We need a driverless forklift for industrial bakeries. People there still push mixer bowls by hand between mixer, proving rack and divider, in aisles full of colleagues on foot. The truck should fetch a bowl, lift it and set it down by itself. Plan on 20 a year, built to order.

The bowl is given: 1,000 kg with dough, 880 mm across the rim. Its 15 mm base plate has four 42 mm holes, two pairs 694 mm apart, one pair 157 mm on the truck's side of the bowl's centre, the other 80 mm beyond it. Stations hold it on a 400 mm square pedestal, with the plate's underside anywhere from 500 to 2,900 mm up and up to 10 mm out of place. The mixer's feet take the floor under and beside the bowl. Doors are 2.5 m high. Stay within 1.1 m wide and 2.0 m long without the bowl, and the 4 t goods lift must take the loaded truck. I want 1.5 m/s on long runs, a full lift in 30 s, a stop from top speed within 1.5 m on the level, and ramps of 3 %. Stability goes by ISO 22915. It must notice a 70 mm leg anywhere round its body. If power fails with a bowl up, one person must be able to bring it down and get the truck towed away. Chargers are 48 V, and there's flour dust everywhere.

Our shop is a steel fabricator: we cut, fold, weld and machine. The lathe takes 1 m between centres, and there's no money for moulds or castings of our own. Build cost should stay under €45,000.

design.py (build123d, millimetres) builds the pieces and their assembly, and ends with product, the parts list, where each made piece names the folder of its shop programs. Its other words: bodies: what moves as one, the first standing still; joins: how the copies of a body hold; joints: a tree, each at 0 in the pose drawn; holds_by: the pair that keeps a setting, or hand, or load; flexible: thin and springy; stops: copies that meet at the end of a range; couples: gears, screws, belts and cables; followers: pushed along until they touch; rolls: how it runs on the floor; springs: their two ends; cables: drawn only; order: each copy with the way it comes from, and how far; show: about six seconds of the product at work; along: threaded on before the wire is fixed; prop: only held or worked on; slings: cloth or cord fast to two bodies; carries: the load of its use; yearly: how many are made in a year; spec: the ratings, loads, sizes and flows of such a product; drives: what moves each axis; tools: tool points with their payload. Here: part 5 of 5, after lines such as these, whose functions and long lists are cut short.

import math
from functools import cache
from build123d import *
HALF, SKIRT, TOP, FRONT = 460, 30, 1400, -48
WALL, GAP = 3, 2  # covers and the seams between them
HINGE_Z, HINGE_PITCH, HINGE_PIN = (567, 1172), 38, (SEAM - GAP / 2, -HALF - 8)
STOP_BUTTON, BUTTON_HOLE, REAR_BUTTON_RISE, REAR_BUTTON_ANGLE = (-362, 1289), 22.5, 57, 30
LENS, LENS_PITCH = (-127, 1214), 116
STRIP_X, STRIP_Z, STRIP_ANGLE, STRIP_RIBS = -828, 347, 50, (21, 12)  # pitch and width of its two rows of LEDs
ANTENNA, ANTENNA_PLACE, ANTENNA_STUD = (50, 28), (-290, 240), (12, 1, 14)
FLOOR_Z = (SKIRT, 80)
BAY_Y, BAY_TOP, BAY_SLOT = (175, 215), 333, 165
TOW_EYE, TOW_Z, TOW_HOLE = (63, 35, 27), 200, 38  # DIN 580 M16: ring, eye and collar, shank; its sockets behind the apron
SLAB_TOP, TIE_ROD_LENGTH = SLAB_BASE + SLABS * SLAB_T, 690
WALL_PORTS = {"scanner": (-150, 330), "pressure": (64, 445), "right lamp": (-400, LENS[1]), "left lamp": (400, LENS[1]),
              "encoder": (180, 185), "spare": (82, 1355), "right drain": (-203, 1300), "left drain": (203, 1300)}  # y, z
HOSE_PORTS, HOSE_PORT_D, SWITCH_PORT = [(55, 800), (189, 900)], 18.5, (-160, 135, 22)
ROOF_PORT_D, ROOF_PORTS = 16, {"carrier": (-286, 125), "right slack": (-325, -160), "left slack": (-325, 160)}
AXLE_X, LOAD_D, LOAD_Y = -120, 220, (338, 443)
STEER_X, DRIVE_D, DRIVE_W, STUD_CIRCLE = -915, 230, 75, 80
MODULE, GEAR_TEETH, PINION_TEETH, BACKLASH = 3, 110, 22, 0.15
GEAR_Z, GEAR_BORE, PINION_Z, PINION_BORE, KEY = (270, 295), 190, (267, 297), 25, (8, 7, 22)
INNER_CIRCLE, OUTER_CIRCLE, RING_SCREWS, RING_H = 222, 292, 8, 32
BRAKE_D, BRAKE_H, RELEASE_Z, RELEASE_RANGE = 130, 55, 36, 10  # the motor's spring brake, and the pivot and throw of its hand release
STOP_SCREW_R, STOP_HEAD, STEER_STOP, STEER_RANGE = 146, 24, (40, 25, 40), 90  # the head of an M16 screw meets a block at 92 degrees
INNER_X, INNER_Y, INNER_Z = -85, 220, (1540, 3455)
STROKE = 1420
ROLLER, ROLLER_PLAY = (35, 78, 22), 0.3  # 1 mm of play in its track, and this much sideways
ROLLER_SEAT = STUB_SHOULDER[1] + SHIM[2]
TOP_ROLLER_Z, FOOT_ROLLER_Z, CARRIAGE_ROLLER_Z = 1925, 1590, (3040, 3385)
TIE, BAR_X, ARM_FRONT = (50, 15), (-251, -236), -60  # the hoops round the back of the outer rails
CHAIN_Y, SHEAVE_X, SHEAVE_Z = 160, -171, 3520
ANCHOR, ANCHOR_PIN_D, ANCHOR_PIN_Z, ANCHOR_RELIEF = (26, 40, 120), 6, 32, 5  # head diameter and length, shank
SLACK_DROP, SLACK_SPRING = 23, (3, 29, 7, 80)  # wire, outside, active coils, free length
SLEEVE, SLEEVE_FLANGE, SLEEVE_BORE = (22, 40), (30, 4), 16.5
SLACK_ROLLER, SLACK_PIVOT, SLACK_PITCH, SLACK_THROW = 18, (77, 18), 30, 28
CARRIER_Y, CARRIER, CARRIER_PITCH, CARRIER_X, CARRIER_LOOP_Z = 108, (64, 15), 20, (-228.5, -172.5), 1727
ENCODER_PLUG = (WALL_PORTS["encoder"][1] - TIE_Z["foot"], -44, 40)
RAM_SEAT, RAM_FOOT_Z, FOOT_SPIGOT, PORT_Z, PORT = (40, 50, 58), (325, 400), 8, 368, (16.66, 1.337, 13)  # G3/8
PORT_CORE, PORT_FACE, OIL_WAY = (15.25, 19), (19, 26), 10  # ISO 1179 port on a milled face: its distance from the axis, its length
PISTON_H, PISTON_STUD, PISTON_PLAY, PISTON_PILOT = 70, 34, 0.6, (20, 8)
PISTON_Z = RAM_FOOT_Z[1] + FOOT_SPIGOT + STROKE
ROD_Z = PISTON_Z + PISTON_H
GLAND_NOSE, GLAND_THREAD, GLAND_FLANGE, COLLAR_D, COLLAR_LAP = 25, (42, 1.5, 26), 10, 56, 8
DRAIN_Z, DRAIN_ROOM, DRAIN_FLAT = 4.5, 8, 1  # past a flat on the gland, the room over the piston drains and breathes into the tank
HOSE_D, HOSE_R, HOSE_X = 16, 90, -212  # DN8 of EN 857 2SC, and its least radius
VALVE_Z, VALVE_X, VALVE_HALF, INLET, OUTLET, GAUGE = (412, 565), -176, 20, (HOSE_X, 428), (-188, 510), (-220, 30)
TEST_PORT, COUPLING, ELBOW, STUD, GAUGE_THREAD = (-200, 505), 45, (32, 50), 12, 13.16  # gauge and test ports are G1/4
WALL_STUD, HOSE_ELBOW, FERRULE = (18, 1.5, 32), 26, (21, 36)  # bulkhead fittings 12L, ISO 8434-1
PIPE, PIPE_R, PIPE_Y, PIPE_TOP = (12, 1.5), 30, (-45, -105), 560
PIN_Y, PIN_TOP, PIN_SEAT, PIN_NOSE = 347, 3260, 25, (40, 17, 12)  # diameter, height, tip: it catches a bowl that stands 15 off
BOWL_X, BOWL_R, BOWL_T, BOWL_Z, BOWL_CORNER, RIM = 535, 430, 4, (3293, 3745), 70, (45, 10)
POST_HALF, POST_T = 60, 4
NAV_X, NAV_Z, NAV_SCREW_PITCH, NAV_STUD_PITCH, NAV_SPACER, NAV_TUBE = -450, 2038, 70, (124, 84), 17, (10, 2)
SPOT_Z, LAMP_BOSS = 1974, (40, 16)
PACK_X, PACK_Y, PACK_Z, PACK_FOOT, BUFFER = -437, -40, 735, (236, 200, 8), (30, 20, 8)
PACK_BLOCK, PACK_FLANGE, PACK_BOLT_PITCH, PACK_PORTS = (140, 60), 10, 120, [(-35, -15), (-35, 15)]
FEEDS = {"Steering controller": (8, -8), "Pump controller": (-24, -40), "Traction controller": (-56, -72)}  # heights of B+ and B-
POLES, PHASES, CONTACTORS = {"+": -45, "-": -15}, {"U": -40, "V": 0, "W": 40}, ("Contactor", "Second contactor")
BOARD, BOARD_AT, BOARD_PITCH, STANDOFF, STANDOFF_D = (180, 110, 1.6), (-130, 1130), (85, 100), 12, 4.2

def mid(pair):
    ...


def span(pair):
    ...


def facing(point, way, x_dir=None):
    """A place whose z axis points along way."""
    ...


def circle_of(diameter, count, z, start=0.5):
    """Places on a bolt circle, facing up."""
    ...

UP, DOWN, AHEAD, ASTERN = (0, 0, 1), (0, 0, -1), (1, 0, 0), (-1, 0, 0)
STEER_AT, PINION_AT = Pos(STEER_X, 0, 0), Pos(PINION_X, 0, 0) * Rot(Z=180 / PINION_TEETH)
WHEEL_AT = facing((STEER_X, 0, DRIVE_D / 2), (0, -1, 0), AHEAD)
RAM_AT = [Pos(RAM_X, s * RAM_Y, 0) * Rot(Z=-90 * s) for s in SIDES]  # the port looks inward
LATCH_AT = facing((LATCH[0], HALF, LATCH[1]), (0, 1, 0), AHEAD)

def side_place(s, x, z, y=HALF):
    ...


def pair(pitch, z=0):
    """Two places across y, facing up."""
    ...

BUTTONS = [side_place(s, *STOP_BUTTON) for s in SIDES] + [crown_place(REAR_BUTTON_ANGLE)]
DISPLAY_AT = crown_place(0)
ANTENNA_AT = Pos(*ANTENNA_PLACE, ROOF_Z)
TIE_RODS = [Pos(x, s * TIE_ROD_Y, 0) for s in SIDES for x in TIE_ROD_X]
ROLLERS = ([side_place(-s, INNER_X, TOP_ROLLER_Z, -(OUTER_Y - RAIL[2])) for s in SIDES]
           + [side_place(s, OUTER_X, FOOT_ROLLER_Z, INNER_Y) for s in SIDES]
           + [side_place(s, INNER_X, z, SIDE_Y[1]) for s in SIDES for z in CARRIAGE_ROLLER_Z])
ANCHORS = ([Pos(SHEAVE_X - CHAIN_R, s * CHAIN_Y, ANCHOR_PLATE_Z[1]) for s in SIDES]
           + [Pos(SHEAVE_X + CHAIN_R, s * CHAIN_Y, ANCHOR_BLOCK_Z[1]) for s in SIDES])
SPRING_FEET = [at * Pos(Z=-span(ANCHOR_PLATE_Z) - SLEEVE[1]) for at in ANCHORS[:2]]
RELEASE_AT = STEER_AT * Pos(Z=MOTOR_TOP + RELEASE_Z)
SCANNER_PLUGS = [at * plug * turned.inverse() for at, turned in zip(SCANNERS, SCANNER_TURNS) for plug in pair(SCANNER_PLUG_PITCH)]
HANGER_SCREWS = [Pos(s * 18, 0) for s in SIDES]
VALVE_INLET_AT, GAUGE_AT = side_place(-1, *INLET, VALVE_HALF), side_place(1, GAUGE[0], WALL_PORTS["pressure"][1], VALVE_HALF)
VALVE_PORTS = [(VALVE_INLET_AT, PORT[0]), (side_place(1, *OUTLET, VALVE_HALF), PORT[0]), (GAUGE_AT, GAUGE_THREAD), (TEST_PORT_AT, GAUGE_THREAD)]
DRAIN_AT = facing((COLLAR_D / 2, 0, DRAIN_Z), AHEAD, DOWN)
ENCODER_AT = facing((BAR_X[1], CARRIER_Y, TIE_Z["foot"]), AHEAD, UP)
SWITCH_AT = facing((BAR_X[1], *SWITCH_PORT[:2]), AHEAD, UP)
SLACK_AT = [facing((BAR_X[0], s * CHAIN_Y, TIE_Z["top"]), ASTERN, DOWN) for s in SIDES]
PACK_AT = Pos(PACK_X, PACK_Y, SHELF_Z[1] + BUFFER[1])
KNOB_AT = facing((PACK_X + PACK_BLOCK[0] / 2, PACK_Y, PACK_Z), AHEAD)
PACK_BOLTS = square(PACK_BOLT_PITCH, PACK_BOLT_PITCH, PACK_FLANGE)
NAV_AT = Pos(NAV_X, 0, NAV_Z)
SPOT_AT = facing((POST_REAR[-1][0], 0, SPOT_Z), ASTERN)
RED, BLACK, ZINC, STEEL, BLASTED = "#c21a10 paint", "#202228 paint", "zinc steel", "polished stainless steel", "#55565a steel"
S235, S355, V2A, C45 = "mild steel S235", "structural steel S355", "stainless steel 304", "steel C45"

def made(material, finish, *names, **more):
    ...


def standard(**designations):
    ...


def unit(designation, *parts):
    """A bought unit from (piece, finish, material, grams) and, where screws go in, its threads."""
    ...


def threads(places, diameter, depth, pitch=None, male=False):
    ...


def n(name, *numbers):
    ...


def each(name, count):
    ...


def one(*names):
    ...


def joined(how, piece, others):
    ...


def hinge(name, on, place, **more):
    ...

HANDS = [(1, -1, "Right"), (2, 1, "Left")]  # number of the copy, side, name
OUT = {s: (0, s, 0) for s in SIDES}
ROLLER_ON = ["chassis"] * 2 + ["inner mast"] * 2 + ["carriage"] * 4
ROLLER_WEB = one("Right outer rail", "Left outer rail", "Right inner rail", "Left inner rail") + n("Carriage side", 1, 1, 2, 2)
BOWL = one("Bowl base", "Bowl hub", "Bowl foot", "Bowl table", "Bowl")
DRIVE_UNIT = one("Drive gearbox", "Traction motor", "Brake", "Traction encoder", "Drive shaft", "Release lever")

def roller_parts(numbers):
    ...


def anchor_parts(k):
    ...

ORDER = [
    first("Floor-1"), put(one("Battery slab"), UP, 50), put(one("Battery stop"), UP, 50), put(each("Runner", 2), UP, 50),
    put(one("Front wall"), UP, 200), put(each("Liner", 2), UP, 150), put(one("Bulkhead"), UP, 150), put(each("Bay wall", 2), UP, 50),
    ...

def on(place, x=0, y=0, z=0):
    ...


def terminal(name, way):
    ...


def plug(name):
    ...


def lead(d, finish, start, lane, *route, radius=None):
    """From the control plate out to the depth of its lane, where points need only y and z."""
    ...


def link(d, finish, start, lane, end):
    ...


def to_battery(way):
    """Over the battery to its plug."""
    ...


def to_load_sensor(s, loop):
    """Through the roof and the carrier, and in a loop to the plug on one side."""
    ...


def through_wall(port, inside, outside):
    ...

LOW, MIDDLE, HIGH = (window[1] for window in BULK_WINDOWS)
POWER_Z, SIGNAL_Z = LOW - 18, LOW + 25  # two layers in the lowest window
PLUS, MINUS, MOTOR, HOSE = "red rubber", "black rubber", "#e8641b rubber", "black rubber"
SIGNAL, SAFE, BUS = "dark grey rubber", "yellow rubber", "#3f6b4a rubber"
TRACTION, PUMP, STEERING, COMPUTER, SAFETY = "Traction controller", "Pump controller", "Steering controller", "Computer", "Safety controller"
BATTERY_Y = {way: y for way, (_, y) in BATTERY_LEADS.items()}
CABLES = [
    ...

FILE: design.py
    # 24 V and signals on the control plate
    link(7, SIGNAL, terminal("Converter", "24 V"), -735, plug("supply")), link(5, SIGNAL, plug("sounder"), -720, terminal("Sounder", "plug")),
    link(7, SAFE, plug("safety"), -735, terminal(SAFETY, "board")), link(8, SIGNAL, plug("computer"), -785, terminal(COMPUTER, "board")),
    *[link(5, SAFE, terminal(SAFETY, name), lane, terminal(name, "coil")) for name, lane in zip(CONTACTORS, (-780, -795))],
    *[link(5, SAFE, terminal(SAFETY, name), -742, terminal(name, "torque off")) for name in FEEDS],
    link(6, BUS, terminal(COMPUTER, "safety"), -730, terminal(SAFETY, "computer")),
    link(6, BUS, terminal(COMPUTER, "drives"), -730, terminal(TRACTION, "bus in")),
    *[link(6, BUS, terminal(a, "bus out"), -730, terminal(b, "bus in")) for a, b in ((TRACTION, PUMP), (PUMP, STEERING))],
    *[link(5, BUS, terminal(COMPUTER, name.lower()), -730, terminal(name, "plug")) for name in ("Radio", "Gyro")],
    lead(5, MINUS, terminal("Radio", "antenna"), -750, (ANTENNA_PLACE[1], HIGH), (*ANTENNA_PLACE, HIGH), on(ANTENNA_AT, z=-ANTENNA_STUD[2])),
    # stop buttons and scanners
    *[lead(6, SAFE, terminal(SAFETY, f"{hand.lower()} button"), -745, (s * 300, HIGH), (STOP_BUTTON[0], s * 300, HIGH), on(at, z=-80), on(at, z=-50))
      for (_, s, hand), at in zip(HANDS, BUTTONS)],
    lead(6, SAFE, terminal(SAFETY, "rear button"), -755, (-330, 1260), on(BUTTONS[2], z=-75), on(BUTTONS[2], z=-50)),
    lead(6, SIGNAL, terminal(SAFETY, "front scanner"), -825, (-165, 930), (-80, 760), (-80, SIGNAL_Z), (-280, -80, SIGNAL_Z), (-280, -150, 480),
         *through_wall("scanner", -280, -225), on(SCANNER_PLUGS[0], -75, 0, 20), on(SCANNER_PLUGS[0], -28, 0, 20)),
    *[lead(6, SAFE, terminal(SAFETY, f"{hand.lower()} scanner"), -834, (duct.Y, 770), (duct.X, duct.Y, 770), duct, on(at, -28, 0, 20))
      for (_, _, hand), at in zip(HANDS, SCANNER_PLUGS[3:5]) for duct in [on(at, -48, 0, 20)]],
    # sensors
    lead(6, BUS, terminal(COMPUTER, "battery"), -855, (-265, 900), (BATTERY_Y["bus"], 860),
         (-800, BATTERY_Y["bus"], 700), (-800, BATTERY_Y["bus"], POWER_Z), *to_battery("bus")),
    lead(5, SAFE, terminal(SAFETY, "reference"), -805, (-125, SIGNAL_Z), (-294, -125, SIGNAL_Z), (-294, SWITCH_PORT[0], 480), (-294, *SWITCH_PORT[:2]),
         on(SWITCH_AT, z=1 - TIE[1])),
    lead(4, SIGNAL, terminal(PUMP, "sensor"), -724, (-90, 990), (-90, 760), (-650, 25, 700), (-650, 25, SIGNAL_Z), (-282, 25, SIGNAL_Z),
         (-282, WALL_PORTS["pressure"][0], 500), *through_wall("pressure", -282, GAUGE[0]), on(GAUGE_AT, z=GAUGE[1])),
    *[lead(5, SAFE, terminal(SAFETY, f"{hand.lower()} slack"), -735, (s * CHAIN_Y, HIGH), (*port, HIGH), (*port, gland.Z), gland)
      for (_, s, hand), at in zip(HANDS, SLACK_AT) for port, gland in [(ROOF_PORTS[f"{hand.lower()} slack"], on(at, 30, 0, 52))]],
    lead(6, SAFE, terminal(SAFETY, "height"), -845, (130, 760), (130, SIGNAL_Z), (-284, 130, SIGNAL_Z), (-284, WALL_PORTS["encoder"][0], 480),
         *through_wall("encoder", -284, on(ENCODER_AT, *ENCODER_PLUG).X), on(ENCODER_AT, *ENCODER_PLUG)),
    lead(7, BUS, terminal(COMPUTER, "navigation"), -770, (-12, HIGH), (-420, -12, HIGH), (-420, -12, 1500), on(NAV_AT, z=-100), on(NAV_AT, z=-12)),
    lead(6, BUS, terminal(COMPUTER, "display"), -795, (0, 1230), on(DISPLAY_AT, z=-60), on(DISPLAY_AT, z=-35)),
    # the load sensor's two leads are made for cable carriers, and roll on eight diameters
    *[lead(3.5, BUS, terminal(COMPUTER, way), lane, (0, 1230), *to_load_sensor(s, loop), radius=span(CARRIER_X) / 2)
      for way, lane, s, loop in (("sensor supply", -760, -1, 100), ("sensor bus", -766, 1, 150))],
    # lamps
    lead(5, SIGNAL, plug("spot"), -715, (100, 1290), (12, HIGH), (-400, 12, HIGH), (-400, 12, 1500), (-490, 12, 1880),
         on(SPOT_AT, z=-80), on(SPOT_AT, z=-POST_T - LAMP_BOSS[1])),
    *[lead(5, SIGNAL, plug(f"{hand.lower()} lamp"), -725, (s * 330, HIGH + 22), (-300, s * 330, HIGH + 22),
           *through_wall(f"{hand.lower()} lamp", -300, LENS[0]), (LENS[0], s * HALF, LENS[1])) for _, s, hand in HANDS],
    *[lead(3, SIGNAL, plug(f"{hand.lower()} strip"), -797, (s * 400, 760),
           *[(STRIP_X - 30, s * y, z) for y, z in ((447, 730), (447, STRIP_Z), (HALF, STRIP_Z))]) for _, s, hand in HANDS],
]

product = {
    "name": "Driverless lift truck for mixer bowls",
    "yearly": 20,
    "pieces": {
        **made(S355, RED, "Floor", threads=threads([at * Pos(Z=FLOOR_Z[1]) for at in TIE_RODS], 20, span(FLOOR_Z))),
        **made(S355, RED, "Front wall", "Bulkhead", "Cheek", "Inner cheek", "Outer cheek", "Bay wall", "Ledge", "Steer stop", "Drive deck"),
        **made(S235, RED, "Side frame", "Liner", "Stay", "Runner", "Shelf", "Panel rail", "Band", "Apron", "Bumper", "Bay guard",
               "Lamp boss", "Roof", "Crown strap", "Post side", "Post front", "Post back", "Post top"),
        **made(S235, RED, "Right shell", "Left shell", "Right brow", "Left brow", "Shoulder", "Right nose", "Right nose cap", "Left nose cap",
               "Right wheel cover", "Left wheel cover", "Rear door", "Door skirt", "Hinge strip", "Crown", "Crown brow", "Crown lid",
               "Upper panel", "Lower panel", "Panel hook", "Bay slab", "Battery slab", "Battery stop"),
        **made(S235, BLACK, "Low slab", "Slab", "Guide", "Horn", "Horn pad", "Switch flag", "Nav cap", "Chain hood"),
        **made(S355, BLACK, "Right outer rail", "Left outer rail", "Hoop arm", "Mount arm", "Foot bar",
               "Low bar", "Top bar", "Anchor plate", "Ram seat", "Roller stub",
               "Right inner rail", "Left inner rail", "Front flange", "Rear flange", "Cross spacer",
               "Cross bar", "Head plate", "Head plug", "Sheave lug", "Sheave stub",
               "Ram foot", "Barrel", "Carriage plate", "Carriage side", "Anchor block", "Arm plate", "Web plate", "Arm rib",
               "Scanner hanger", "Corner hanger", "Sensor hanger", "Nav cradle"),
        **made(S355, BLACK, "Ram collar", threads=threads([Pos(Z=GLAND_THREAD[2])], GLAND_THREAD[0], GLAND_THREAD[2], GLAND_THREAD[1])
               + threads([DRAIN_AT], 5, (COLLAR_D - GLAND_THREAD[0]) / 2)),
        **made("phosphor bronze", "bronze", "Gland",
               threads=threads([Pos(Z=GLAND_THREAD[2] - 4)], GLAND_THREAD[0], GLAND_THREAD[2] - 4 - DRAIN_ROOM, GLAND_THREAD[1], True)),
        **made(C45, "steel", "Piston", threads=threads([Pos(Z=PISTON_H + PISTON_STUD)], 16, PISTON_STUD - PISTON_PILOT[1] - 5, male=True)),
        **made(C45, "chrome", "Ram rod", threads=threads([facing((0, 0, PISTON_PILOT[1] + 2), DOWN), Pos(Z=INNER_Z[1] - ROD_Z)], 16, 28)),
        **made("phosphor bronze", "bronze", "Thrust pad"),
        **made(C45, "steel", "Axle", "Steering gear"),
        **made(C45, ZINC, "Sheave", "Keeper", "Axle washer", "Anchor sleeve"),
        **made("spring steel", "blackened steel", "Anchor spring"),
        **made(C45, "blackened steel", "End washer"),
        **made("alloy steel 42CrMo4", "blackened steel", "Pinion"),
        **made("alloy steel 42CrMo4", "blackened steel", "Chain anchor", threads=threads([Pos(Z=-ANCHOR_RELIEF)], 16, ANCHOR[2] - ANCHOR_RELIEF, male=True)),
        **made(S235, ZINC, "Axle collar", "Bearing sleeve", "Nav spacer", "Feed pipe", "Mast shim", "Control plate"),
        **made(V2A, STEEL, "Front pin", "Rear pin"),
        **made("acetal (POM)", "white plastic", "Battery slide"),
        **made("FR4", "green", "Interface board"),
        **standard(  # screws without a lock nut are set with thread locker, which the joins leave out
            Tie_rod=f"ROD M20x{TIE_ROD_LENGTH}", Tie_washer="ISO7089 M20", Tie_nut="ISO4032 M20",
            Axle_bolt="ISO4017 M12x30", Deck_screw="ISO4762 M12x45",
            Outer_ring_screw="ISO4762 M10x45", Inner_ring_screw="ISO4762 M10x80", Stop_screw="ISO4762 M16x25",
            Wheel_bolt="ISO4017 M12x30", Gearmotor_screw="ISO4762 M8x30",
            Keeper_screw="ISO10642 M8x20", Mast_bolt="ISO4017 M16x40", Pad_screw="ISO10642 M8x20",
            Head_screw="ISO4762 M10x30", Anchor_clip="DIN6799 5",
            Anchor_lock_nut="ISO4035 M16", Anchor_nut="ISO4032 M16", Rod_seal="ORING 30x3",
            Rod_screw="ISO4762 M16x65", Ram_screw="ISO4762 M12x65",
            Valve_screw="ISO4762 M8x70", Pack_screw="ISO4762 M8x16", Pack_bolt="ISO4762 M6x80", Carrier_screw="ISO7380 M5x10",
            Hanger_screw="ISO4762 M6x16", Scanner_screw="ISO4762 M5x12",
            Encoder_screw="ISO4762 M5x12", Battery_screw="ISO4762 M10x25", Charge_screw="ISO7380 M5x20",
            Plate_screw="ISO4762 M8x16", Device_screw="ISO4762 M5x10",
            Standoff=f"STANDOFF M3x{STANDOFF}", Board_screw="ISO4762 M3x8", Roof_screw="ISO7380 M6x16",
            Nav_stud_screw="ISO4762 M5x30", Nav_screw="ISO4762 M5x16",
            Slack_screw="ISO4762 M5x45", Slide_screw="ISO10642 M5x16",
            Cap_screw="ISO7380 M5x10", Catch_screw="ISO4762 M5x25", Guard_screw="ISO7380 M6x12",
            Lamp_washer="ISO7089 M4", Lamp_nut="ISO10511 M4", Strip_screw="ISO7380 M4x10"),
        **{f"{name} screw": {"bought": f"ISO7380 {size}", "finish": ZINC} for name, size in (
            ("Shell", "M6x12"), ("Wheel cover", "M6x12"), ("Crown", "M6x12"), ("Left edge", "M5x12"), ("Hinge", "M5x20"), ("Door", "M5x16"),
            ("Latch", "M5x12"), ("Lamp", "M4x16"), ("Wall", "M5x10"), ("Arm", "M6x12"))},
        **{name: {"bought": "ISO7380 M10x16", "finish": "blackened steel"} for name in ("Skirt screw", "Panel screw")},
        "End screw": {"bought": "ISO10642 M12x30", "finish": "blackened steel"},
        **unit("ball bearing 6207-2RS C3, 35 x 72 x 17", ("Wheel bearing inner", "steel", "steel", 100),
               ("Wheel bearing outer", "steel", "steel", 190)),
        **unit("double-row ball bearing 3205-2RS C3, 25 x 52 x 20.6", ("Sheave bearing inner", "steel", "steel", 70),
               ("Sheave bearing outer", "steel", "steel", 110)),
        **unit("mast roller bearing 35 x 78 x 22, sealed", ("Roller inner", "steel", "steel", 150), ("Roller", "steel", "steel", 470)),
        **unit("load wheel 220 x 105, Vulkollan on iron, 2000 kg at 6 km/h",
               ("Load wheel hub", "grey paint", "cast iron", 9500), ("Load tyre", "#b5651d rubber", "TPU", 1450)),
        **unit("drive wheel 230 x 75, polyurethane on iron, 5 holes on 80", ("Drive rim", "grey paint", "cast iron", 5000),
               ("Drive tyre", "#b5651d rubber", "TPU", 1200)),
        **unit("wheel drive: AC motor 48 V 2.5 kW, helical and bevel gearbox 24:1, "
               "spring brake 24 V 30 W 16 N m with latching hand release, two-channel safety encoder",
               ("Drive gearbox", "grey paint", "cast iron", 24000, threads(circle_of(INNER_CIRCLE, RING_SCREWS, GEAR_Z[0]), 10, 27)),
               ("Traction motor", "aluminium", "aluminium", 27000),
               ("Brake", "black paint", "steel", 3400), ("Release lever", ZINC, "steel", 200), ("Traction encoder", "black plastic", "aluminium", 300),
               ("Drive shaft", "steel", "steel", 3500, threads(circle_of(STUD_CIRCLE, 5, -8), 12, 26))),
        **unit("four-point slewing ring bearing 190 x 320 x 38, sealed", ("Slewing ring inner", "steel", "steel", 6100),
               ("Slewing ring outer", "steel", "steel", 6600, threads(circle_of(OUTER_CIRCLE, RING_SCREWS, BAY_TOP - GEAR_Z[1]), 10, RING_H))),
        **unit("servo gearmotor 48 V 400 W, planetary gearbox 50:1, absolute two-channel safety encoder", ("Steering gearbox", "aluminium", "steel", 3800),
               ("Steering motor", "black paint", "aluminium", 2400),
               ("Steering encoder", "black plastic", "aluminium", 300),
               ("Steering shaft", "steel", "steel", 550, threads([facing((0, 0, PINION_Z[0] + 0.5), DOWN)], 8, 19))),
        **unit("parallel key DIN 6885 A 8 x 7 x 22", ("Key", "steel", "steel", 9)),
        "Circlip": {"bought": "circlip DIN 472 52 x 2", "finish": "blackened steel", "material": "spring steel", "grams": 8, "flexible": True},
        **unit("shim ring DIN 988 35 x 45 x 1", ("Roller shim", "steel", "steel", 5)),
        **unit("end link of leaf chain BL544", ("Chain end", "blackened steel", "steel", 40)),
        **unit("hardened anchor pin for leaf chain BL544", ("Anchor pin", "steel", "steel", 8)),
        **unit("spring pin ISO 8752 4 x 28", ("Lock pin", "blackened steel", "spring steel", 2)),
        **unit("push-in banjo elbow M5 with face seal, for 6 mm tube", ("Drain elbow", "chrome", "brass", 8, threads([Pos()], 5, 4.5, male=True))),
        **unit("piston U-cup 27 x 35 x 5.7, polyurethane, 400 bar", ("Piston seal", "#2f74d0 rubber", "TPU", 2)),
        **unit("guide strip 9.7 x 2.5 of fabric and resin, cut to length", ("Guide band", "dark grey plastic", "phenolic laminate", 3)),
        **unit("wire eye M5", ("Wire eye", ZINC, "steel", 4, threads([Pos()], 5, 10, male=True))),
        **unit("eye bolt DIN 580 M16", ("Tow eye", ZINC, "steel", 280, threads([Pos()], 16, TOW_EYE[2], male=True))),
        **unit("self-adhesive rating plate 160 x 36", ("Rating plate", "aluminium", "aluminium", 8)),
        **unit("rubber buffer 30 x 20, M8 male and female",
               ("Pack buffer", "black rubber", "rubber NR", 36,
                threads([Pos()], 8, BUFFER[2] + 2) + threads([Pos(Z=-BUFFER[1])], 8, BUFFER[2], male=True))),
        **unit("spacer 8 x 5.3 x 16", ("Catch sleeve", ZINC, "steel", 4)),
        **unit("wiper ring 30 x 38 x 5, NBR", ("Wiper", "black rubber", "rubber NBR", 3)),
        **unit("adjustable elbow G3/8 with face seal and hose burst valve",
               ("Ram elbow", ZINC, "steel", 160, threads([facing((0, 0, 0), AHEAD)], PORT[0], STUD, PORT[1], True))),
        **unit("coupling G3/8 with face seal and hose burst valve",
               ("Ram coupling", ZINC, "steel", 110, threads([Pos()], PORT[0], STUD, PORT[1], True))),
        **unit("adjustable elbow G3/8 with face seal",
               ("Valve elbow", ZINC, "steel", 140, threads([facing((0, 0, 0), AHEAD)], PORT[0], STUD, PORT[1], True))),
        **unit("cutting-ring coupling 12L, G3/8 with face seal",
               ("Valve coupling", ZINC, "steel", 90, threads([Pos()], PORT[0], STUD, PORT[1], True))),
        **unit("pressure sensor 24 V, 250 bar, G1/4 with face seal",
               ("Pressure sensor", "steel", V2A, 60, threads([Pos()], GAUGE_THREAD, STUD, PORT[1], True))),
        **unit("test coupling G1/4 with face seal and cap", ("Test coupling", ZINC, "steel", 70, threads([Pos()], GAUGE_THREAD, STUD, PORT[1], True))),
        **unit("bulkhead elbow 12L with hose tail DN8",
               ("Wall elbow", "blackened steel", "steel", 170, threads([Pos()], WALL_STUD[0], WALL_STUD[2], WALL_STUD[1], True))),
        **unit("bulkhead lock nut M18 x 1.5", ("Wall nut", ZINC, "steel", 11, threads([Pos(Z=6)], WALL_STUD[0], 6, WALL_STUD[1]))),
        **unit("hose elbow DN8 with union nut 12L", ("Hose elbow", ZINC, "steel", 90, threads([Pos(Z=10)], WALL_STUD[0], 10, WALL_STUD[1]))),
        **unit("hose end DN8 with 12 mm standpipe and ferrule", ("Hose end", ZINC, "steel", 60)),
        **unit("hydraulic line block G3/8 with two gauge ports G1/4",
               ("Valve block", "blackened steel", "steel", 2600, [t for at, d in VALVE_PORTS for t in threads([at], d, PORT[2], PORT[1])])),
        **unit("cutting-ring coupling 12L", ("Hose coupling", ZINC, "steel", 70)),
        **unit("hydraulic power pack 48 V 3 kW, gear pump 3 cm3, relief valve 150 bar, check valve, "
               "proportional lowering valve 24 V, manual lowering valve, flow regulator, tank 8 l with filter",
               ("Pump manifold", "aluminium", "aluminium", 8000, threads([PACK_AT.inverse() * KNOB_AT], PORT[0], PORT[2], PORT[1])),
               ("Lowering knob", "red paint", "steel", 120, threads([Pos()], PORT[0], STUD, PORT[1], True)),
               ("Pump motor", "black paint", "steel", 21000), ("Oil tank", "black paint", "steel", 11000, threads(PACK_BOLTS, 6, PACK_FLANGE))),
        **unit("cable carrier 64 x 15, pitch 20, radius 28", ("Cable carrier", "black plastic", "PA6-GF30", 430),
               ("Carrier end", "black plastic", "PA6-GF30", 14)),
        **unit("safety laser scanner 24 V 5 W, 270 degrees", ("Scanner body", "#e8641b plastic", "PC", 600, threads(HANGER_SCREWS, 5, 12)),
               ("Scanner head", "black plastic", "PC", 300), ("Scanner plug", "chrome", "brass", 30)),
        **unit("load-detecting laser sensor 24 V 3 W", ("Load sensor body", "aluminium", "aluminium", 200, threads(HANGER_SCREWS, 5, 12)),
               ("Load sensor head", "black plastic", "PC", 100)),
        **unit("navigation laser 24 V 8 W", ("Nav laser body", "#2f74d0 paint", "aluminium", 900,
                                             threads([at * Rot(X=180) for at in pair(NAV_SCREW_PITCH)], 5, 12)),
                                             ("Nav laser head", "black plastic", "PC", 300)),
        **unit("two-channel draw-wire safety encoder 24 V, 4 m", ("Height encoder", "black plastic", "aluminium", 900)),
        **unit("inductive switch M18 x 1, 24 V", ("Reference switch", "chrome", "brass", 80, threads([Pos()], 18, TIE[1] - 1, 1, True))),
        **unit("safety position switch EN 50041 with roller lever, 24 V", ("Slack switch", "grey paint", "zinc", 220), ("Slack lever", ZINC, "steel", 40)),
        **unit("lithium iron phosphate battery 48 V 150 Ah with protection, thermistors, isolator, switched charge port and latching plug 320 A",
               ("Battery", "dark grey paint", "steel", 75000), ("Battery plug", "#2f74d0 plastic", "PBT-GF30 V0", 700)),
        **unit("charging connector 48 V 100 A", ("Charge block", "black plastic", "PA6", 170), ("Charge contact", "copper", "copper", 80)),
        **unit("AC motor controller 48 V 200 A with safe torque off", ("Traction controller", "aluminium", "aluminium", 2200)),
        **unit("DC pump controller 48 V 200 A with safe torque off", ("Pump controller", "aluminium", "aluminium", 2200)),
        **unit("servo steering controller 48 V 40 A with safe torque off", ("Steering controller", "aluminium", "aluminium", 1800)),
        **unit("main contactor 48 V 300 A with mirror contact, coil 24 V", ("Contactor", "black plastic", "bakelite", 700)),
        **unit("precharge resistor 22 ohm 50 W", ("Precharge resistor", "aluminium", "aluminium", 110)),
        **unit("power distributor 48 V 300 A: two bus bars, fuses 150 A, 125 A and 30 A", ("Distributor", "black plastic", "PBT-GF30 V0", 1100)),
        **unit("fuse holder with fuses 275 A and 15 A", ("Fuse holder", "black plastic", "PBT-GF30 V0", 250)),
        **unit("vehicle computer 24 V 25 W with Ethernet switch and CAN", ("Computer", "dark grey paint", "aluminium", 1800)),
        **unit("safety controller 24 V 10 W with speed and position monitor", ("Safety controller", "yellow plastic", "PC", 1000)),
        **unit("DC converter 48 V to 24 V 400 W", ("Converter", "aluminium", "aluminium", 800)),
        **unit("WLAN radio 24 V 4 W", ("Radio", "grey plastic", "ABS", 120)),
        **unit("WLAN roof antenna 2.4 and 5 GHz with coaxial lead",
               ("Antenna", "grey plastic", "ASA", 60, threads([Pos()], ANTENNA_STUD[0], ANTENNA_STUD[2], ANTENNA_STUD[1], True))),
        **unit("lock nut M12 x 1", ("Antenna nut", "chrome", "brass", 5, threads([Pos(Z=4)], ANTENNA_STUD[0], 4, ANTENNA_STUD[1]))),
        **unit("gyro 24 V 1 W", ("Gyro", "aluminium", "aluminium", 130)),
        **unit("sounder 24 V 2 W", ("Sounder", "black plastic", "ABS", 80)),
        **unit("blue spot warning lamp 24 V 6 W",
               ("Spot lamp", "black plastic", "aluminium", 650, threads([Pos()], 16, POST_T + LAMP_BOSS[1], 1.5, True))),
        **unit("emergency stop button 22 mm, two channels, 24 V, with yellow disc",
               ("Stop button base", "#e2c21a plastic", "PA6", 45, threads([Pos()], 22, 50, 1, True)), ("Stop button head", "red plastic", "PA6", 20)),
        **unit("emergency stop button 22 mm, two channels, 24 V",
               ("Rear button base", "black plastic", "PA6", 35, threads([Pos()], 22, 50, 1, True)), ("Rear button head", "red plastic", "PA6", 20)),
        **unit("touch display 24 V 5 W for a 22 mm hole", ("Display", "black plastic", "PC-ABS", 300, threads([Pos()], 22, 35, 1, True))),
        **unit("ring nut M22 x 1", ("Ring nut", "black plastic", "PA6", 2, threads([Pos(Z=6)], 22, 6, 1))),
        **unit("LED turn lamp 24 V 2 W", ("Turn lamp", "#5a3a44 plastic", "PC", 50)),
        **unit("LED strip, red, 24 V 3 W, self-adhesive", ("Light strip", "#ff6a55 plastic", "silicone", 45)),
        **unit("cable grommet for a 20 mm hole in 12 mm plate", ("Wall grommet", "black rubber", "rubber EPDM", 4)),
        **unit("cable grommet for a 20 mm hole in 25 mm plate", ("Plate grommet", "black rubber", "rubber EPDM", 7)),
        **unit("cable grommet for a 16 mm hole in 5 mm plate", ("Roof grommet", "black rubber", "rubber EPDM", 2)),
        **unit("snap-in flush pull 108 x 76", ("Flush pull", "black plastic", "PA6", 35)),
        **unit("hinge 64 x 56", ("Fixed leaf", "black paint", "steel", 110), ("Door leaf", "black paint", "steel", 80)),
        **unit("quarter-turn hook latch with detent", ("Latch case", "black paint", "zinc", 120, threads(pair(44, -WALL), 5, 12)),
               ("Latch hook", ZINC, "steel", 70)),
        **{name: {"bought": "mixer bowl 250 l with hub and base", "finish": finish, "material": V2A, "prop": True}
           for name, finish in (("Bowl", STEEL), ("Bowl hub", STEEL), ("Bowl base", BLASTED), ("Bowl table", BLASTED), ("Bowl foot", BLASTED))},
    },
    "bodies": {
        "chassis": ["Floor-1"],
        "steering": DRIVE_UNIT[:4] + one("Steering gear", "Stop screw", "Slewing ring inner") + each("Inner ring screw", RING_SCREWS),
        "traction": one("Drive shaft", "Drive rim", "Drive tyre") + each("Wheel bolt", 5),
        "pinion": one("Steering shaft", "Key", "Pinion") + n("Keeper", 3) + n("Keeper screw", 3),
        **{f"{hand.lower()} wheel": n("Load wheel hub", k) + n("Load tyre", k) + n("Wheel bearing outer", 2 * k - 1, 2 * k) for k, _, hand in HANDS},
        "inner mast": (one("Right inner rail", "Left inner rail", "Head plate", "Switch flag")
                       + each("Cross spacer", 4) + each("Head screw", 4) + each("Guide band", 4) + roller_parts((3, 4))
                       + [copy for name in ("Front flange", "Rear flange", "Cross bar", "Head plug", "Sheave lug", "Chain hood",
                                            "Sheave stub", "Sheave bearing inner", "Keeper", "Keeper screw",
                                            "Piston", "Piston seal", "Ram rod", "Rod screw") for copy in each(name, 2)]),
        "carriage": (one("Carriage plate", "Arm plate", "Web plate", "Horn", "Horn pad", "Wire eye", "Plate grommet", "Sensor hanger",
                         "Load sensor body", "Load sensor head") + roller_parts((5, 6, 7, 8)) + BOWL + n("Carrier end", 2)
                     + [copy for name in ("Carriage side", "Anchor block", "Arm rib", "Front pin", "Rear pin") for copy in each(name, 2)]
                     + [copy for name in ("End washer", "End screw", "Arm screw") for copy in each(name, 4)]
                     + anchor_parts(3) + anchor_parts(4) + n("Carrier screw", 3, 4) + n("Hanger screw", 7, 8) + n("Scanner screw", 7, 8)),
        **{f"{hand.lower()} anchor": anchor_parts(k) + n("Anchor sleeve", k) for k, _, hand in HANDS},
        **{f"{hand.lower()} slack lever": n("Slack lever", k) for k, _, hand in HANDS},
        "brake release": one("Release lever"),
        **{f"roller {k}": n("Roller", k) for k in range(1, 9)},
        **{f"{hand.lower()} sheave": n("Sheave", k) + n("Sheave bearing outer", k) + n("Circlip", k) for k, _, hand in HANDS},
        "door": one("Rear door", "Door skirt", "Hinge strip", "Latch case") + each("Door leaf", 2) + each("Door screw", 4) + each("Latch screw", 2),
        "latch": one("Latch hook"),
    },
    "joins": [  # welds are MAG fillets, and groove welds where a piece is bevelled: flanges, head plugs and ram feet
        *joined("weld", "Floor-1", one("Front wall", "Bulkhead", "Bay slab", "Battery slab")
                + [copy for name in ("Liner", "Bay wall", "Runner", "Cheek", "Inner cheek", "Ledge") for copy in each(name, 2)]),
        *joined("weld", "Front wall-1", one("Shelf")
                + [copy for name in ("Cheek", "Inner cheek", "Outer cheek", "Stay", "Side frame") for copy in each(name, 2)]),
        *joined("weld", "Bulkhead-1", one("Shelf") + [copy for name in ("Bay wall", "Panel rail", "Side frame") for copy in each(name, 2)]),
        *joined("weld", "Band-1", each("Side frame", 2)), ["Battery slab-1", "Battery stop-1", "weld"],
        *[join for k, _, hand in HANDS for join in [
            [f"Bay wall-{k}", f"Steer stop-{k}", "weld"],
            *joined("weld", f"{hand} outer rail-1", n("Hoop arm", k, k + 2) + n("Mount arm", k, k + 2) + n("Anchor plate", k) + n("Ram seat", k)),
            ["Foot bar-1", f"Hoop arm-{k}", "weld"], ["Low bar-1", f"Mount arm-{k}", "weld"], ["Top bar-1", f"Hoop arm-{k + 2}", "weld"],
            *joined("weld", f"Anchor plate-{k}", ["Top bar-1", f"Hoop arm-{k + 2}"]),
            *joined("weld", f"{hand} inner rail-1", n("Front flange", k) + n("Rear flange", k) + n("Cross spacer", k, k + 2)),
            ["Cross bar-1", f"Cross spacer-{k}", "weld"], ["Cross bar-2", f"Cross spacer-{k + 2}", "weld"],
            *joined("weld", "Head plate-1", n("Head plug", k) + n("Sheave lug", k) + n("Chain hood", k)), [f"Sheave lug-{k}", f"Sheave stub-{k}", "weld"],
            [f"Sheave-{k}", f"Sheave bearing outer-{k}", "press"],
            *joined("press", f"Load wheel hub-{k}", n("Wheel bearing outer", 2 * k - 1, 2 * k)),
            *joined("weld", f"Barrel-{k}", n("Ram foot", k) + n("Ram collar", k)), [f"Gland-{k}", f"Wiper-{k}", "press"],
            *joined("weld", f"Carriage side-{k}", ["Carriage plate-1", f"Anchor block-{k}"]),
            *joined("weld", f"Arm rib-{k}", one("Carriage plate", "Arm plate")),
            *joined("weld", f"Post side-{k}", one("Roof", "Post front", "Post back", "Post top")), [f"Light strip-{k}", "Band-1", "glue"],
            *joined("weld", f"{hand} shell-1", one(f"{hand} brow") + n("Shoulder", k)), [f"{hand} brow-1", f"Shoulder-{k}", "weld"]]],
        *[[f"Roller stub-{k}", web, "weld"] for k, web in enumerate(ROLLER_WEB, 1)],
        *joined("weld", "Guide-1", one("Low bar", "Top bar")), *joined("weld", "Carriage plate-1", one("Arm plate", "Web plate", "Horn")),
        ["Arm plate-1", "Web plate-1", "weld"], ["Horn-1", "Horn pad-1", "weld"], ["Roof-1", "Crown strap-1", "weld"],
        ["Post back-1", "Lamp boss-1", "weld"], ["Cross bar-1", "Switch flag-1", "weld"], ["Front wall-1", "Rating plate-1", "glue"],
        *joined("weld", "Right nose-1", one("Right shell", "Right nose cap")), ["Right shell-1", "Right nose cap-1", "weld"],
        ["Left wheel cover-1", "Left nose cap-1", "weld"], *joined("weld", "Crown-1", one("Crown brow", "Crown lid")), ["Crown brow-1", "Crown lid-1", "weld"],
        *joined("weld", "Rear door-1", one("Door skirt", "Hinge strip")), ["Door skirt-1", "Hinge strip-1", "weld"],
        *[[f"Chain anchor-{k}", f"Lock pin-{k}", "press"] for k in range(1, 5)],
        *joined("snap", "Cable carrier-1", each("Carrier end", 2)),
        *joined("rests", "Bowl base-1", each("Front pin", 2) + each("Rear pin", 2)),
        *joined("press", "Control plate-1", each("Standoff", 6)),  # self-clinching
        *joined("crimp", "Feed pipe-1", one("Valve coupling", "Hose coupling")),  # cutting rings under union nuts, which can be undone
        ["Hose end-1", "Ram coupling-1", "crimp"],
        *[[panel, f"{part}-{k}", how] for k, panel in enumerate(each("Lower panel", 2) + each("Upper panel", 2), 1)
          for part, how in (("Panel hook", "weld"), ("Flush pull", "snap"))],
    ],

    "joints": [
        hinge("steering", "chassis", STEER_AT * Pos(Z=GEAR_Z[1] + RING_H / 2), range=[-STEER_RANGE, STEER_RANGE]),
        hinge("traction", "steering", WHEEL_AT * Rot(X=180)),
        hinge("pinion", "chassis", PINION_AT * Pos(Z=PINION_Z[1])),
        *[hinge(f"{hand.lower()} wheel", "chassis", facing((AXLE_X, s * mid(LOAD_Y), LOAD_D / 2), OUT[1])) for _, s, hand in HANDS],
        {"name": "lift", "type": "slide", "on": "chassis", "moves": "inner mast",
         "at": [INNER_X, 0, TOP_ROLLER_Z], "axis": UP, "range": [-STROKE, 0]},
        {"name": "carriage", "type": "slide", "on": "inner mast", "moves": "carriage",
         "at": [INNER_X, 0, mid(CARRIAGE_ROLLER_Z)], "axis": UP, "range": [-STROKE, 0]},
        *[hinge(f"roller {k}", on, at * Pos(Z=ROLLER_SEAT + ROLLER[2] / 2)) for k, (on, at) in enumerate(zip(ROLLER_ON, ROLLERS), 1)],
        *[hinge(f"{hand.lower()} sheave", "inner mast", facing((SHEAVE_X, s * CHAIN_Y, SHEAVE_Z), OUT[1])) for _, s, hand in HANDS],
        *[{"name": f"{hand.lower()} anchor", "type": "slide", "on": "chassis", "moves": f"{hand.lower()} anchor",
           "at": list(at.position), "axis": UP, "range": [-SLACK_DROP, 0], "holds_by": "load"} for (_, _, hand), at in zip(HANDS, ANCHORS)],
        *[hinge(f"{hand.lower()} slack lever", "chassis", at * side_place(-1, *SLACK_PIVOT, 0), range=[0, SLACK_THROW])
          for (_, _, hand), at in zip(HANDS, SLACK_AT)],
        hinge("brake release", "steering", RELEASE_AT * Rot(X=90), range=[0, RELEASE_RANGE], holds_by=one("Release lever", "Brake")),
        hinge("door", "chassis", Pos(*HINGE_PIN, mid(HINGE_Z)), range=[0, 175], after={"latch": -90}, holds_by=one("Latch hook", "Catch sleeve")),
        hinge("latch", "door", LATCH_AT, range=[-90, 0], holds_by=one("Latch hook", "Latch case")),
    ],
    "stops": [{"joint": "lift", "at": 0, "between": one("Piston", "Gland")}, {"joint": "lift", "at": -STROKE, "between": one("Piston", "Ram foot")},
              *[{"joint": f"{hand.lower()} anchor", "at": at, "between": n(name, k) + n("Anchor plate", k)}
                for k, _, hand in HANDS for at, name in ((0, "Anchor sleeve"), (-SLACK_DROP, "Chain anchor"))]],
    "springs": [{"copy": f"Anchor spring-{k}", "from": ["chassis", list(on(at, z=SLEEVE[1]))], "to": [f"{hand.lower()} anchor", list(at.position)]}
                for (k, _, hand), at in zip(HANDS, SPRING_FEET)],
    "followers": [{"joint": f"{hand.lower()} slack lever", "between": n("Slack lever", k) + n("Chain anchor", k), "toward": -1} for k, _, hand in HANDS],
    "couples": [
        {"follows": "pinion", "drive": "steering", "ratio": -GEAR_TEETH / PINION_TEETH, "between": one("Pinion", "Steering gear")},
        {"follows": "carriage", "drive": "lift", "ratio": 1, "cable": True},  # the leaf chains double the rams' stroke
    ],
    "slings": [["Cable carrier-1", "chassis", "carriage"]],
    "rolls": {"along": AHEAD, "wheels": [["traction", "Drive tyre-1"], ["right wheel", "Load tyre-1"], ["left wheel", "Load tyre-2"]],
              "driven_by": "traction"},
    "drives": [
        # 8 N m x 24 x 0.92; 1.5 m/s
        {"joint": "traction", "by": one("Traction motor", "Drive shaft"), "rated": 175, "peak": 400, "speed": 750, "brake": True},
        # 1.27 N m x 50 x 5 x 0.8
        {"joint": "steering", "by": one("Steering motor", "Steering shaft"), "rated": 250, "peak": 500, "speed": 60},
        # both 35 bores at 142 and at 150 bar, less 5 % for the seals, with 7 l/min; one ram is named for two, and the brake is the check valve
        {"joint": "lift", "by": one("Barrel", "Ram rod"), "rated": 26000, "peak": 27400, "speed": 60, "brake": True},
    ],
    "tools": [{"on": "Arm plate-1", "at": [BOWL_X, 0, PIN_TOP], "payload_kg": 1000}],
    "cables": CABLES,
    "order": ORDER,
    "show": [
        {"move": {"lift": -STROKE}, "seconds": 1.8}, {"move": {"traction": -300}, "seconds": 1},
        {"move": {"steering": 75}, "seconds": 0.6}, {"move": {"steering": 0}, "seconds": 0.6},
        {"move": {"traction": 0}, "seconds": 1}, {"move": {"lift": 0}, "seconds": 1.8},
    ],
    "carries": [{"on": each("Front pin", 2) + each("Rear pin", 2), "newtons": 8000}],  # what the bowl leaves of the rated 1000 kg
    "spec": {
        "grams": 2200000,  # an estimate, without the bowl
        "volts": 48, "watts": 6000,
        "flows": [{"of": "hydraulic oil", "bar": 150, "in": list(inlet), "out": list(outlet), "bore": 8} for inlet, outlet in [
            ((HOSE_X, PIPE_Y[1], PIPE_TOP - 2), (HOSE_X, PIPE_Y[0] - 2, INLET[1])),
            *[(on(at, PORT_FACE[0] - PORT[2], 0, PORT_Z), on(at, z=PISTON_Z - 20)) for at in RAM_AT]]],
    },
}
